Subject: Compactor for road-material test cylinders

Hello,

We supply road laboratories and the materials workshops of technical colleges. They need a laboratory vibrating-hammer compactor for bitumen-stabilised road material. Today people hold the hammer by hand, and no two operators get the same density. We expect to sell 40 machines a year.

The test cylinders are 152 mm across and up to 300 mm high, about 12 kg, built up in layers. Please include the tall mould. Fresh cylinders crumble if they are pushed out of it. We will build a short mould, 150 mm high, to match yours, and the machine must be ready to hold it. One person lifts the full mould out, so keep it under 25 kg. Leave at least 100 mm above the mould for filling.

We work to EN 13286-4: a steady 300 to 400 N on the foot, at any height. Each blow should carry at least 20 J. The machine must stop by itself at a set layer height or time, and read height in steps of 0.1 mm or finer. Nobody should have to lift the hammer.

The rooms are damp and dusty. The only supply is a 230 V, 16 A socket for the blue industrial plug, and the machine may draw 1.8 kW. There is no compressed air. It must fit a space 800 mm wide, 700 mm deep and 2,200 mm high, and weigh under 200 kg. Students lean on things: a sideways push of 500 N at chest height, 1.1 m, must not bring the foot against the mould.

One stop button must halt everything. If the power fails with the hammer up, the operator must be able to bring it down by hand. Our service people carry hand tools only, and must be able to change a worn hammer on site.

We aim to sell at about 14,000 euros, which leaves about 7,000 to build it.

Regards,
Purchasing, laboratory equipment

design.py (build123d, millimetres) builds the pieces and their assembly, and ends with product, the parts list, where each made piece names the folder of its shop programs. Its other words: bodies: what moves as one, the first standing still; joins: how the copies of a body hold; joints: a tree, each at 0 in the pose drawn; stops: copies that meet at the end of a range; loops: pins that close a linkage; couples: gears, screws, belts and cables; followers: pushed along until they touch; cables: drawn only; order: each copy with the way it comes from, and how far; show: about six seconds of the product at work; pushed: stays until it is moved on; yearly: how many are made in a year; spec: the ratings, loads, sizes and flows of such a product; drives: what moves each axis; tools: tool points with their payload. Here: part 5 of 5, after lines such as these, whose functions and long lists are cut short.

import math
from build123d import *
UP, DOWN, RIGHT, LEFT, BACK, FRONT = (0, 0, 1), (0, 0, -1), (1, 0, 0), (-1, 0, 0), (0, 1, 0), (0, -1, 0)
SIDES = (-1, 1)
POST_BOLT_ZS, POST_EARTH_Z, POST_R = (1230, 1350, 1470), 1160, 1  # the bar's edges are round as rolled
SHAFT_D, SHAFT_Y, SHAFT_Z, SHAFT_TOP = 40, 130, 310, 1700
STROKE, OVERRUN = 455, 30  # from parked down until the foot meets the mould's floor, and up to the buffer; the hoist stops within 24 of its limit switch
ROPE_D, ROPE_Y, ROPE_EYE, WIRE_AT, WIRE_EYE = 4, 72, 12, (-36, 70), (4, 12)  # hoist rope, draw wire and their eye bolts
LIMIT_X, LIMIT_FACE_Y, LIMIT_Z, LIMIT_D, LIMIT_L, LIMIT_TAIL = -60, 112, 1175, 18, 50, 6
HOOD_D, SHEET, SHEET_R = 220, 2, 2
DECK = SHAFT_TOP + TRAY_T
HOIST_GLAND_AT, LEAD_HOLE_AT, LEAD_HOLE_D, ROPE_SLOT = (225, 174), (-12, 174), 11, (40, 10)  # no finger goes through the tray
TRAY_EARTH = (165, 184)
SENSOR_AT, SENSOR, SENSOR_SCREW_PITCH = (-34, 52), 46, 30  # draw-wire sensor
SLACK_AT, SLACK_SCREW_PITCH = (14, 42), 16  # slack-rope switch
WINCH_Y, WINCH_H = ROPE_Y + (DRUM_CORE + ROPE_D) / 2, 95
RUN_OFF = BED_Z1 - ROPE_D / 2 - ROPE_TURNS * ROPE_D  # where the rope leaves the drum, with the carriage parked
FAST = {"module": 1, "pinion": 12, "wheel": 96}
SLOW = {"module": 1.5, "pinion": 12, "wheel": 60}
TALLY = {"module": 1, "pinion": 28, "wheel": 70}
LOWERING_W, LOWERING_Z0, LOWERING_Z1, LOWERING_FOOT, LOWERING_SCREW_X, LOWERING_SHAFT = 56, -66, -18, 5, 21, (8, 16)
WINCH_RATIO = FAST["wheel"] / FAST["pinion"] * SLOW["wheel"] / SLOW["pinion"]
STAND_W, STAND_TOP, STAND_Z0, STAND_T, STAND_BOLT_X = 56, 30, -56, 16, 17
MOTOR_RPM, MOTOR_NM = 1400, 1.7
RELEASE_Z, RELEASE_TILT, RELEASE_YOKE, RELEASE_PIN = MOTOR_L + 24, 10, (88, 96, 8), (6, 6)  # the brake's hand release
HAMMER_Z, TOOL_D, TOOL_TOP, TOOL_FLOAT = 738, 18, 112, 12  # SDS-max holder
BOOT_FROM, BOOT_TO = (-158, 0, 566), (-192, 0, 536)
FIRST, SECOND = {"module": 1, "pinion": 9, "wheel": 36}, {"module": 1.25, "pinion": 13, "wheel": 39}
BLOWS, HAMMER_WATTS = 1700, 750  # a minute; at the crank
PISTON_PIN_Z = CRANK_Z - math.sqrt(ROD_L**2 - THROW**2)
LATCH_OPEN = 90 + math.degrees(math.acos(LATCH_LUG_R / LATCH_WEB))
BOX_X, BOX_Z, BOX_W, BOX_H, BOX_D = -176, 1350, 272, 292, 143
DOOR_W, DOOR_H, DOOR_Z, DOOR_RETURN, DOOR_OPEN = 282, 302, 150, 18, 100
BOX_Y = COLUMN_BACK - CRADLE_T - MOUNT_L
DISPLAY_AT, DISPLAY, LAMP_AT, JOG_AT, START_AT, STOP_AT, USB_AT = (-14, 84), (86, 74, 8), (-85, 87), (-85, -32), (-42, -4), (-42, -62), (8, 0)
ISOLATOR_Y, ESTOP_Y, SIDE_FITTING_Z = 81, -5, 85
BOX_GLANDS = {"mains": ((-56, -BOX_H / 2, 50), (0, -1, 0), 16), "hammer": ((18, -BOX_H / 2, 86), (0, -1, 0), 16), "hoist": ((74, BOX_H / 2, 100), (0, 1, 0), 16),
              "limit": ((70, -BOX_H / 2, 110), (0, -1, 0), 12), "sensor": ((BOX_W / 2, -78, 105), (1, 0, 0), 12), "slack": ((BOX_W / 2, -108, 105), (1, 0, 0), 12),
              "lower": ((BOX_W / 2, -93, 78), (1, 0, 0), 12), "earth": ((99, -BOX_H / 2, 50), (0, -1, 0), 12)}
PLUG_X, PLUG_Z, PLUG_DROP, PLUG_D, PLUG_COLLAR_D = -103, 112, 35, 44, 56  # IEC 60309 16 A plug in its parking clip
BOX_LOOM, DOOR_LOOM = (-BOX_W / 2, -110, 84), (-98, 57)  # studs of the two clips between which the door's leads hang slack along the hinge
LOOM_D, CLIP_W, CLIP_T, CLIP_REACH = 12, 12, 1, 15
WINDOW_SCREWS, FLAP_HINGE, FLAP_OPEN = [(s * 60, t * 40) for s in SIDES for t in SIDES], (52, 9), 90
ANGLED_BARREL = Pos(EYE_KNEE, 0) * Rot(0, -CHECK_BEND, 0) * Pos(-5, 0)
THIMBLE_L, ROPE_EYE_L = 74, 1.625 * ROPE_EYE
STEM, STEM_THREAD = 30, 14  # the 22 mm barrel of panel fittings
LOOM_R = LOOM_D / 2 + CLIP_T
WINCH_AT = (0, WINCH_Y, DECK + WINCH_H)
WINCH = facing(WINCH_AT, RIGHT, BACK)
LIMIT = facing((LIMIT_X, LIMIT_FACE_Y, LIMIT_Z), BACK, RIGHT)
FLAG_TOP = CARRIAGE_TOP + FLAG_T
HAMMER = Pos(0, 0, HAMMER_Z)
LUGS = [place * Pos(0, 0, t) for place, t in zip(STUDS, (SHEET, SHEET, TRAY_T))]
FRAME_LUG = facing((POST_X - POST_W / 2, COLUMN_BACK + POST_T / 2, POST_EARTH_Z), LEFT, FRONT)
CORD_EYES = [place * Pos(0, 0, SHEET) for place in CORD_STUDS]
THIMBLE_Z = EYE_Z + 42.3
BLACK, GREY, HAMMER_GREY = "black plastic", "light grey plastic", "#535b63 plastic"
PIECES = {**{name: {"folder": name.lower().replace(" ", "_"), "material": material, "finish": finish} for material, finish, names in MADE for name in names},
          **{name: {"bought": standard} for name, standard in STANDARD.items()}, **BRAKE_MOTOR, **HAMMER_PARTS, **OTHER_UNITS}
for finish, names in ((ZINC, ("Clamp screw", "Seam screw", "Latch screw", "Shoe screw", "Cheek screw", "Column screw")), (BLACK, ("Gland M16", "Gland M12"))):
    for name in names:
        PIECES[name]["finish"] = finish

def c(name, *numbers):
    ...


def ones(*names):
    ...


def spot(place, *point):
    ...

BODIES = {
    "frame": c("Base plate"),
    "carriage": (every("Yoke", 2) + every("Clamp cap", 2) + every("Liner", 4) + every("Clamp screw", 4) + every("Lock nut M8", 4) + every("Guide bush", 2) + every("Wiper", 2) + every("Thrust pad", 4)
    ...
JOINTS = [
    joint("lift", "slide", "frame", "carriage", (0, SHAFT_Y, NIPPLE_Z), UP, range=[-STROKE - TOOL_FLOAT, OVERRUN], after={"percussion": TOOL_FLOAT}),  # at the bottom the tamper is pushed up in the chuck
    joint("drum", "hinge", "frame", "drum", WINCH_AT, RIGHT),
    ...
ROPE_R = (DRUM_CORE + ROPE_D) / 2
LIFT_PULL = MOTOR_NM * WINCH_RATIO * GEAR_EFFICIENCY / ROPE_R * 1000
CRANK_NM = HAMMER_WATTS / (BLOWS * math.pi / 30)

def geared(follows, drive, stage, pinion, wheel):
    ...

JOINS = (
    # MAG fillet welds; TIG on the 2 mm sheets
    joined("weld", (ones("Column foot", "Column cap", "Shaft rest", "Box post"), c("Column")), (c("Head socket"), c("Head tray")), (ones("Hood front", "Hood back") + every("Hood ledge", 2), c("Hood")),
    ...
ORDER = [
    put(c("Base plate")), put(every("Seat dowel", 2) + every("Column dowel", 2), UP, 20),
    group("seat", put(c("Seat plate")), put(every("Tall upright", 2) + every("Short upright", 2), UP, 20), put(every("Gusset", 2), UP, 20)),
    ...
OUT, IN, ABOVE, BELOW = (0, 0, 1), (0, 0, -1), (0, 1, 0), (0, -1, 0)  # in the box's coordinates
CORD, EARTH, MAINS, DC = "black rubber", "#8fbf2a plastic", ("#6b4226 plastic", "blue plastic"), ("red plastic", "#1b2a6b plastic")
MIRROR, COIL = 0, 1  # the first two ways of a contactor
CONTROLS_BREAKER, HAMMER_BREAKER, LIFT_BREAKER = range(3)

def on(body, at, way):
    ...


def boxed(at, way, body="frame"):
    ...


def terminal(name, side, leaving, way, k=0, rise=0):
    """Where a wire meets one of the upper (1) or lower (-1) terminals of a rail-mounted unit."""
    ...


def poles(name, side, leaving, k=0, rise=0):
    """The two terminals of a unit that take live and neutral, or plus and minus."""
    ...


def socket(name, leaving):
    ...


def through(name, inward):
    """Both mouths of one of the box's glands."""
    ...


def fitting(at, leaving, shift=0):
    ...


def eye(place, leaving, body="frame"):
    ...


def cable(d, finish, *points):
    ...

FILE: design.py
def pair(starts, ends, *points, colours=MAINS, d=2.5):
    """Two wires side by side in the box; each point has its place, its way, and how far the second wire lies off it."""
    return [cable(d, colour, start, *(boxed(Vector(at) + Vector(off) * s, way) for at, way, off in points), end) for colour, s, start, end in zip(colours, SIDES, starts, ends)]


def loom(u, v):
    """One lead of the door's service loop, from the box's clip to the door's; u and v are its place in the bundle."""
    points, side = [], Vector(ABOVE)
    for at, way, body in LOOM:
        way = Vector(way).normalized()
        side = (side - way * side.dot(way)).normalized()
        points.append(boxed(Vector(at) + side * u + way.cross(side) * v, way, body))
    return points


def head_lead(name, gland, offset, start, inside):
    """A lead from the head: through the grommet, down behind the shaft and clear of the breakers' window, into the box and to its socket."""
    (u, v), (x, y), (_, level, depth) = offset, LEAD_HOLE_AT, BOX_GLANDS[gland][0]
    run = [on("frame", (*at, z), DOWN) for at, z in (((x + u, y + v), DECK + 3), ((x + u, y + v), SHAFT_TOP - 6), ((x + u, y + v + 5), 1640), ((10 + 2 * u, LEAD_RUN_Y), 1520), ((10 + 2 * u, LEAD_RUN_Y), BOX_Z + level + 48))]
    return cable(5, CORD, *start, *run, on("frame", (8, (LEAD_RUN_Y + 3 * (BOX_Y - depth)) / 4, BOX_Z + level + 14), (-0.3, 0.6, -1)), *through(gland, True), *inside, socket(name, False))


def link(a, b):
    """A lead between two fittings of the door."""
    way = (b[0] - a[0], b[1] - a[1], 0)
    return cable(2.5, CORD, fitting(a, True, 4), boxed(((a[0] + b[0]) / 2, (a[1] + b[1]) / 2, DOOR_Z - STEM - 12), way, "door"), fitting(b, False, -4))


PLUG_Y, LEAD_RUN_Y = -BOX_H / 2 - PLUG_DROP, 160
# The service loop runs along the hinge, so that the door twists it more than it draws it out; with the door wide open it still hangs slack
LOOM = [*(((BOX_LOOM[0] + SHEET + LOOM_R, BOX_LOOM[1] - CLIP_REACH, BOX_LOOM[2] + s * CLIP_W / 2), OUT, "frame") for s in SIDES), ((-121, -126, 126), (0.6, 0.4, 1), "frame"), ((-112, 24, 121), (-0.2, 0.3, 0.8), "door"),
        *(((DOOR_LOOM[0] - CLIP_REACH, DOOR_LOOM[1] + s * CLIP_W / 2, DOOR_Z - SHEET - LOOM_R), ABOVE, "door") for s in SIDES)]
HAMMER_SPLIT, HOIST_SPLIT = boxed((-23, 8, 54), (0, 1, -0.6)), boxed((74, -132, 72), IN)  # where the sheaths end
CABLES = [
    cable(ROPE_D, "steel", on("drum", (RUN_OFF, ROPE_Y, WINCH_AT[2]), DOWN), on("frame", (RUN_OFF, ROPE_Y, WINCH_AT[2] - 30), DOWN), on("carriage", (0, ROPE_Y, THIMBLE_Z + THIMBLE_L), DOWN)),  # hoist rope
    cable(0.8, "steel", on("frame", (*WIRE_AT, DECK + 3), DOWN), on("carriage", (*WIRE_AT, FLAG_TOP + 18), DOWN)),  # draw wire
    cable(9, CORD, boxed((PLUG_X, PLUG_Y, PLUG_Z - 62), IN), boxed((PLUG_X, PLUG_Y - 30, 18), BELOW), boxed((-78, -240, 32), (0.85, 0, 0.5)), boxed((-56, -206, 50), ABOVE), *through("mains", True),
          boxed((-74, 0, 78), (-0.15, 1, 0.1)), boxed((-102, ISOLATOR_Y - 22, SIDE_FITTING_Z), ABOVE)),  # mains cord
    cable(8, CORD, on("carriage", spot(HAMMER, *BOOT_TO), Vector(BOOT_TO) - Vector(BOOT_FROM)), on("carriage", (-224, -50, 1238), (-0.1, -1, -0.4)), on("carriage", (-228, -115, 1180), DOWN),
          on("carriage", (-220, -30, 1128), (0.1, 1, -0.1)), on("frame", (-178, 150, 1115), (0.3, 1, 0)), *through("hammer", True), boxed((2, -50, 86), (-0.3, 1, 0)), HAMMER_SPLIT),  # hammer cord, with a loop for the whole lift
    *pair([HAMMER_SPLIT] * 2, poles("Hammer contactor", -1, False)),
    cable(8, CORD, on("frame", (HOIST_GLAND_AT[0], WINCH_Y + 34, WINCH_AT[2] + 78), BACK), on("frame", (*HOIST_GLAND_AT, WINCH_AT[2] + 40), DOWN), on("frame", (*HOIST_GLAND_AT, DECK + 3), DOWN),
          on("frame", (*HOIST_GLAND_AT, SHAFT_TOP - 25), DOWN), on("frame", (185, 172, 1644), LEFT), on("frame", (78, 172, 1670), LEFT), on("frame", (14, 180, 1630), (-0.4, 0, -1)), on("frame", (-2, 172, 1585), (-0.3, 0, -1)),
          on("frame", (-36, 176, 1560), LEFT), on("frame", (-70, 181, 1558), (-1, 0, -0.1)), *through("hoist", True), boxed((80, 92, 101), (0.4, -1, 0.1)), boxed((102, 52, 120), (0.2, -1, 0.1)), boxed((100, -30, 124), (-0.2, -1, 0)),
          boxed((84, -100, 112), (-0.2, -1, -0.6)), HOIST_SPLIT),  # hoist cable
    *(cable(2.5, colour, HOIST_SPLIT, terminal("Lift contactor", -1, False, way)) for way, colour in enumerate((BLACK, *MAINS), 6)),  # down, up and neutral
    head_lead("height", "sensor", (-2.5, -1.5), [on("frame", (-28, SENSOR_AT[1] + SENSOR / 2, DECK + 19), BACK), on("frame", (-15, 146, DECK + 26), BACK)], [boxed((10, -50, 95), LEFT)]),  # sensor lead
    head_lead("slack", "slack", (2.5, -1.5), [on("frame", (SLACK_AT[0] + 7, SLACK_AT[1] + 14, DECK + 8), BACK), on("frame", (-9, 146, DECK + 26), BACK)], [boxed((10, -66, 95), (-1, 0.3, 0))]),  # slack lead
    head_lead("lower", "lower", (0, 2.9), [on("frame", spot(WINCH, LOWERING_W / 2, STAND_TOP + LOWERING_W / 2, LOWERING_Z1 - 12), BACK), on("frame", (-14, 177, WINCH_AT[2]), DOWN)],
              [boxed((84, -88, 84), LEFT), boxed((-4, -86, 82), (-1, 0, -0.2))]),  # lowering lead
    cable(5, CORD, on("frame", spot(LIMIT, 0, 0, LIMIT_L + LIMIT_TAIL), BACK), on("frame", (-72, 196, 1168), (-0.8, 0.6, -0.4)), on("frame", (-98, 189, 1158), (-0.7, -0.8, 0)), *through("limit", True),
          boxed((45, -112, 100), (-1, 0.1, -0.3)), boxed((0, -98, 88), (-1, 0.5, -0.5)), socket("limit", False)),  # limit lead
    *pair([boxed((-90, ISOLATOR_Y + s * 9, SIDE_FITTING_Z), RIGHT) for s in SIDES], poles("Residual breaker", 1, False),
          ((-56, 44, 92), (0.6, -1, 0), (2, 1, 0)), ((10, 20, 100), (1, 0, 0.3), (0, 2, 0)), ((56, 32, 124), (1, 0.5, 0.2), (0, 4, 0))),
    *pair(poles("Residual breaker", -1, True, rise=12), poles("Circuit breaker", -1, False, CONTROLS_BREAKER, 12), ((88, 26, 13), BELOW, (1.5, 6.5, 0))),
    *pair(poles("Circuit breaker", 1, True, CONTROLS_BREAKER), poles("Power supply", -1, False), ((56, 12, 122), (-1, 0, -0.2), (0, 3, 0)), ((34, 10, 84), (-0.6, 0, -1), (0, 2, 0)), ((-2, 18, 42), (-0.8, 0.6, -0.5), (2, 0, 0))),
    *pair(poles("Residual breaker", -1, True), poles("Line contactor", 1, False), ((76, 54, 16), (0, 1, 0.1), (2, 5, 1)), ((74, 84, 28), (-0.1, 1, 0.4), (2, 0, 0)),
          ((66, 122, 38), (-0.6, 1, 0.3), (0, 0, 2)), ((40, 139, 44), LEFT, (0, 0, 1.5)), ((-32, 139, 44), LEFT, (0, 0, 1.5))),
    *pair(poles("Line contactor", -1, True), poles("Circuit breaker", 1, False, HAMMER_BREAKER), ((-30, 24, 34), RIGHT, (0, 2, 0)), ((30, -6, 80), (0.6, 0, 1), (0, 2, 0)), ((56, -6.5, 122), (1, 0, 0.2), (0, 3, 0))),
    *pair(poles("Circuit breaker", 1, True, HAMMER_BREAKER, 12), poles("Circuit breaker", 1, False, LIFT_BREAKER, 12), ((88, -16, 119), BELOW, (1.5, 4.5, 0))),
    *pair(poles("Circuit breaker", -1, True, HAMMER_BREAKER), poles("Hammer contactor", 1, False), ((66, 16, 13), ABOVE, (2, 4, 0)), ((62, 68, 20), (0, 1, 0.2), (2, 0, 0)), ((58, 122, 29), (-0.5, 1, 0.2), (0, 0, 2)),
          ((38, 139, 34), LEFT, (0, 0, 1.5)), ((-6, 139, 34), LEFT, (0, 0, 1.5))),
    *pair(poles("Circuit breaker", -1, True, LIFT_BREAKER, 20), poles("Lift contactor", 1, False, rise=6), ((82, -31, 13), (-1, -0.4, 0), (2, 2, 0)), ((67, -38, 31), (0, -0.1, 1), (4.5, 0, 0))),
    *pair([terminal("Power supply", -1, True, way) for way in (3, 2)], poles("Safety relay", -1, False), ((17, 24, 37), RIGHT, (0, -3, 0)), colours=DC, d=2),
    cable(4, CORD, terminal("Power supply", -1, True, 4, rise=10), boxed((-18, 16, 46), LEFT), boxed((-70, -4, 52), (-1, -0.4, 0)), socket("supply", False)),
    cable(4, CORD, terminal("Safety relay", -1, True, 2, rise=10), boxed((14, 4, 56), LEFT), boxed((-35, -6, 56), (-1, -0.5, 0)), socket("safety", False)),
    cable(4, CORD, boxed((-96, ESTOP_Y, SIDE_FITTING_Z), RIGHT), boxed((10, 10, 72), RIGHT), terminal("Safety relay", -1, False, 1, rise=30)),  # both channels of the emergency stop
    cable(3, CORD, terminal("Safety relay", -1, True, 0, rise=20), boxed((5, 20, 62), LEFT), boxed((-45, 24, 58), LEFT), terminal("Line contactor", -1, False, COIL, rise=14)),  # coil leads
    cable(3, CORD, socket("coils", True), boxed((-36, -4, 46), ABOVE), terminal("Hammer contactor", -1, False, COIL, rise=10)),
    cable(3, CORD, socket("coils", True), boxed((-16, -26, 46), (1, -0.3, 0)), terminal("Lift contactor", 1, False, COIL, rise=10)),
    cable(3, CORD, terminal("Line contactor", -1, True, MIRROR, rise=14), boxed((-108, -20, 52), (-0.2, -1, 0)), boxed((-120, -100, 56), (-0.2, -1, 0.1)), *loom(-0.6, -3.7),
          boxed((-108, 80, 126), (0.2, 0.3, -1), "door"), boxed((-95, 85, 111), RIGHT, "door"), fitting(LAMP_AT, False)),  # reset loop
    cable(3, CORD, terminal("Line contactor", 1, True, MIRROR, rise=14), boxed((-54, 139, 54), RIGHT), terminal("Hammer contactor", 1, False, MIRROR, rise=14)),
    cable(3, CORD, terminal("Hammer contactor", -1, True, MIRROR, rise=18), boxed((-16, -12, 64), (1, -0.5, 0)), terminal("Lift contactor", 1, False, MIRROR, rise=14)),
    cable(3, CORD, terminal("Lift contactor", 1, True, 4, rise=14), boxed((38, -10, 58), ABOVE), terminal("Safety relay", -1, False, 2, rise=40)),
    cable(5, CORD, socket("door", True), boxed((-106, -108, 52), (-0.8, -0.7, 0.7)), *loom(2.7, 0),
          boxed((-110, 92, 134), (0.2, 1, -0.2), "door"), boxed((-86, 112, 126), (1, 0, -0.2), "door"), boxed((-60, 80, 116), (0.2, -1, -0.1), "door"), boxed((-48, 14, 105), (0.3, -1, 0), "door"), fitting(START_AT, False)),  # door lead
    cable(4, CORD, socket("display", True), boxed((-98, -118, 50), (-1, -0.5, 0.3)), *loom(-2.9, 0), boxed((-84, 118, 132), RIGHT, "door"), boxed((-32, 92, 106), (1, -0.5, 0), "door"), fitting(DISPLAY_AT, False)),  # display lead
    link(JOG_AT, START_AT), link(START_AT, STOP_AT), link(DISPLAY_AT, USB_AT),
    cable(2.5, EARTH, HOIST_SPLIT, terminal("Terminal block", -1, False, 0)),
    cable(3, EARTH, boxed((-96, ISOLATOR_Y - 22, SIDE_FITTING_Z - 14), BELOW), boxed((-82, 28, 62), (0.5, -1, -0.3)), boxed((-28, -100, 46), (0.3, -1, 0)), boxed((10, -124, 32), RIGHT), boxed((76, -124, 28), RIGHT),
          terminal("Terminal block", -1, False, 1)),
    cable(4, EARTH, terminal("Terminal block", -1, True, 2), *through("earth", False), on("frame", (-68, 256, POST_EARTH_Z - 3), (0.3, 1, 0)), eye(FRAME_LUG, False)),
    cable(3, EARTH, terminal("Terminal block", -1, True, 3), boxed((106, -124, 58), (-0.2, -0.2, 1)), boxed((60, -138, 72), (-1, -0.2, 0.2)), eye(LUGS[0], False)),
    cable(3, EARTH, terminal("Terminal block", -1, True, 4), boxed((113, -122, 60), OUT), boxed((90, -120, 78), LEFT), boxed((-20, -120, 70), LEFT), boxed((-104, -128, 60), LEFT), *loom(-0.6, 3.7), eye(LUGS[1], False, "door")),
    cable(4, EARTH, on("frame", (205, WINCH_Y + 34, WINCH_AT[2] + 78), BACK), on("frame", (205, TRAY_EARTH[1], WINCH_AT[2] + 30), DOWN), on("frame", (205, TRAY_EARTH[1], DECK + 30), DOWN), eye(LUGS[2], False)),
    cable(4, "white plastic", eye(CORD_EYES[0], True), boxed((76, -140, 131), LEFT), boxed((-51, -140, 131), LEFT), boxed((-78, -139, 105), IN), boxed((-51, -135, 80), (1, 0.2, 0)),
          boxed((-10, -126, 94), (1, 0.2, 0.9)), eye(CORD_EYES[1] * ANGLED_BARREL, False, "door")),  # polyester check cord of the door
]

LAYER = 60  # the first layer of a tall specimen
product = {
    "name": "Laboratory vibrating-hammer compactor",
    "yearly": 40,
    "pieces": PIECES,
    "bodies": BODIES,
    "joins": JOINS,
    "joints": JOINTS,
    # The door's check cord comes taut just before the door meets the horn, and takes the load
    "stops": [{"joint": "lift", "at": OVERRUN, "between": ["Guide bush-2", "Buffer-2"]}, {"joint": "lift", "at": -STROKE - TOOL_FLOAT, "between": ["Tamper foot-1", "Floor disc-1"]},
              {"joint": "percussion", "at": 0, "between": ["Tamper shank-1", "Hammer locking key-1"]}, {"joint": "door", "at": DOOR_OPEN, "between": ["Door-1", "Box leaf-1"]},
              *({"joint": "release", "at": end, "between": ones("Release lever", "Motor cowl")} for end in (0, RELEASE_TILT)),
              *({"joint": "flap", "at": end, "between": ones("Window flap", "Window frame")} for end in (0, FLAP_OPEN)),
              *({"joint": f"clamp {k}", "at": end, "between": c("Latch lever", k) + c("Latch base", k)} for k in range(1, 5) for end in (0, LATCH_OPEN))],
    "loops": [{"between": ["rod", "piston"], "at": spot(HAMMER, 0, 0, PISTON_PIN_Z), "axis": list(RIGHT)}],
    # The rope only pulls: while the hammer runs it hangs slack, and the carriage sinks by its own weight
    "couples": [{"follows": "drum", "drive": "lift", "ratio": -math.degrees(1 / ROPE_R), "cable": True},
                geared("layshaft", "drum", SLOW, "Layshaft", "Slow wheel"), geared("lift rotor", "layshaft", FAST, "Motor rotor", "Fast wheel"),
                geared("lowering pinion", "drum", TALLY, "Lowering pinion", "Drum"),
                geared("countershaft", "crank", SECOND, "Hammer countershaft", "Hammer crank"), geared("armature", "countershaft", FIRST, "Hammer armature", "Hammer countershaft")],
    "followers": [{"joint": "beat piece", "between": ones("Hammer beat piece", "Tamper shank"), "toward": -1}, {"joint": "ram", "between": ones("Hammer ram", "Hammer beat piece"), "toward": -1},
                  *({"joint": f"bail {k}", "between": c("Latch bail", k) + rest, "pushed": True} for k, rest in enumerate((c("Catch", 1, 2), c("Catch", 3, 4), c("Mould half", 2), c("Mould half", 1)), 1))],
    "drives": [{"joint": "lift", "by": ones("Motor stator", "Motor rotor"), "rated": round(LIFT_PULL, -2), "peak": round(1.5 * LIFT_PULL, -2), "speed": round(MOTOR_RPM / WINCH_RATIO * math.pi * ROPE_R / 30), "brake": True},
               {"joint": "crank", "by": ones("Hammer field", "Hammer armature"), "rated": round(CRANK_NM, 1), "peak": round(2 * CRANK_NM), "speed": 6 * BLOWS, "brake": False}],
    "tools": [{"on": "Hammer tool holder-1", "at": [0, 0, HAMMER_Z], "payload_kg": 5}],
    "cables": CABLES,
    "order": ORDER,
    "show": [{"move": {"lift": LAYER + 25 - STROKE}, "seconds": 2},
             {"move": {"lift": LAYER + 25 - TOOL_FLOAT - STROKE, "percussion": TOOL_FLOAT}, "seconds": 0.3},
             *({"move": {"crank": 180 * k + 90, "percussion": TOOL_FLOAT - 8 * (k % 2), "lift": LAYER + 25 - TOOL_FLOAT - STROKE - 25 * k / 16 + 4 * (k % 2)}, "seconds": 0.12, "steady": True} for k in range(1, 17)),
             {"move": {"lift": LAYER - STROKE, "percussion": 0}, "seconds": 0.3},
             {"move": {"lift": 0}, "seconds": 2}],
    "spec": {"size": [720, 600, 1950], "grams": 183000, "volts": 230, "watts": 1800},
}
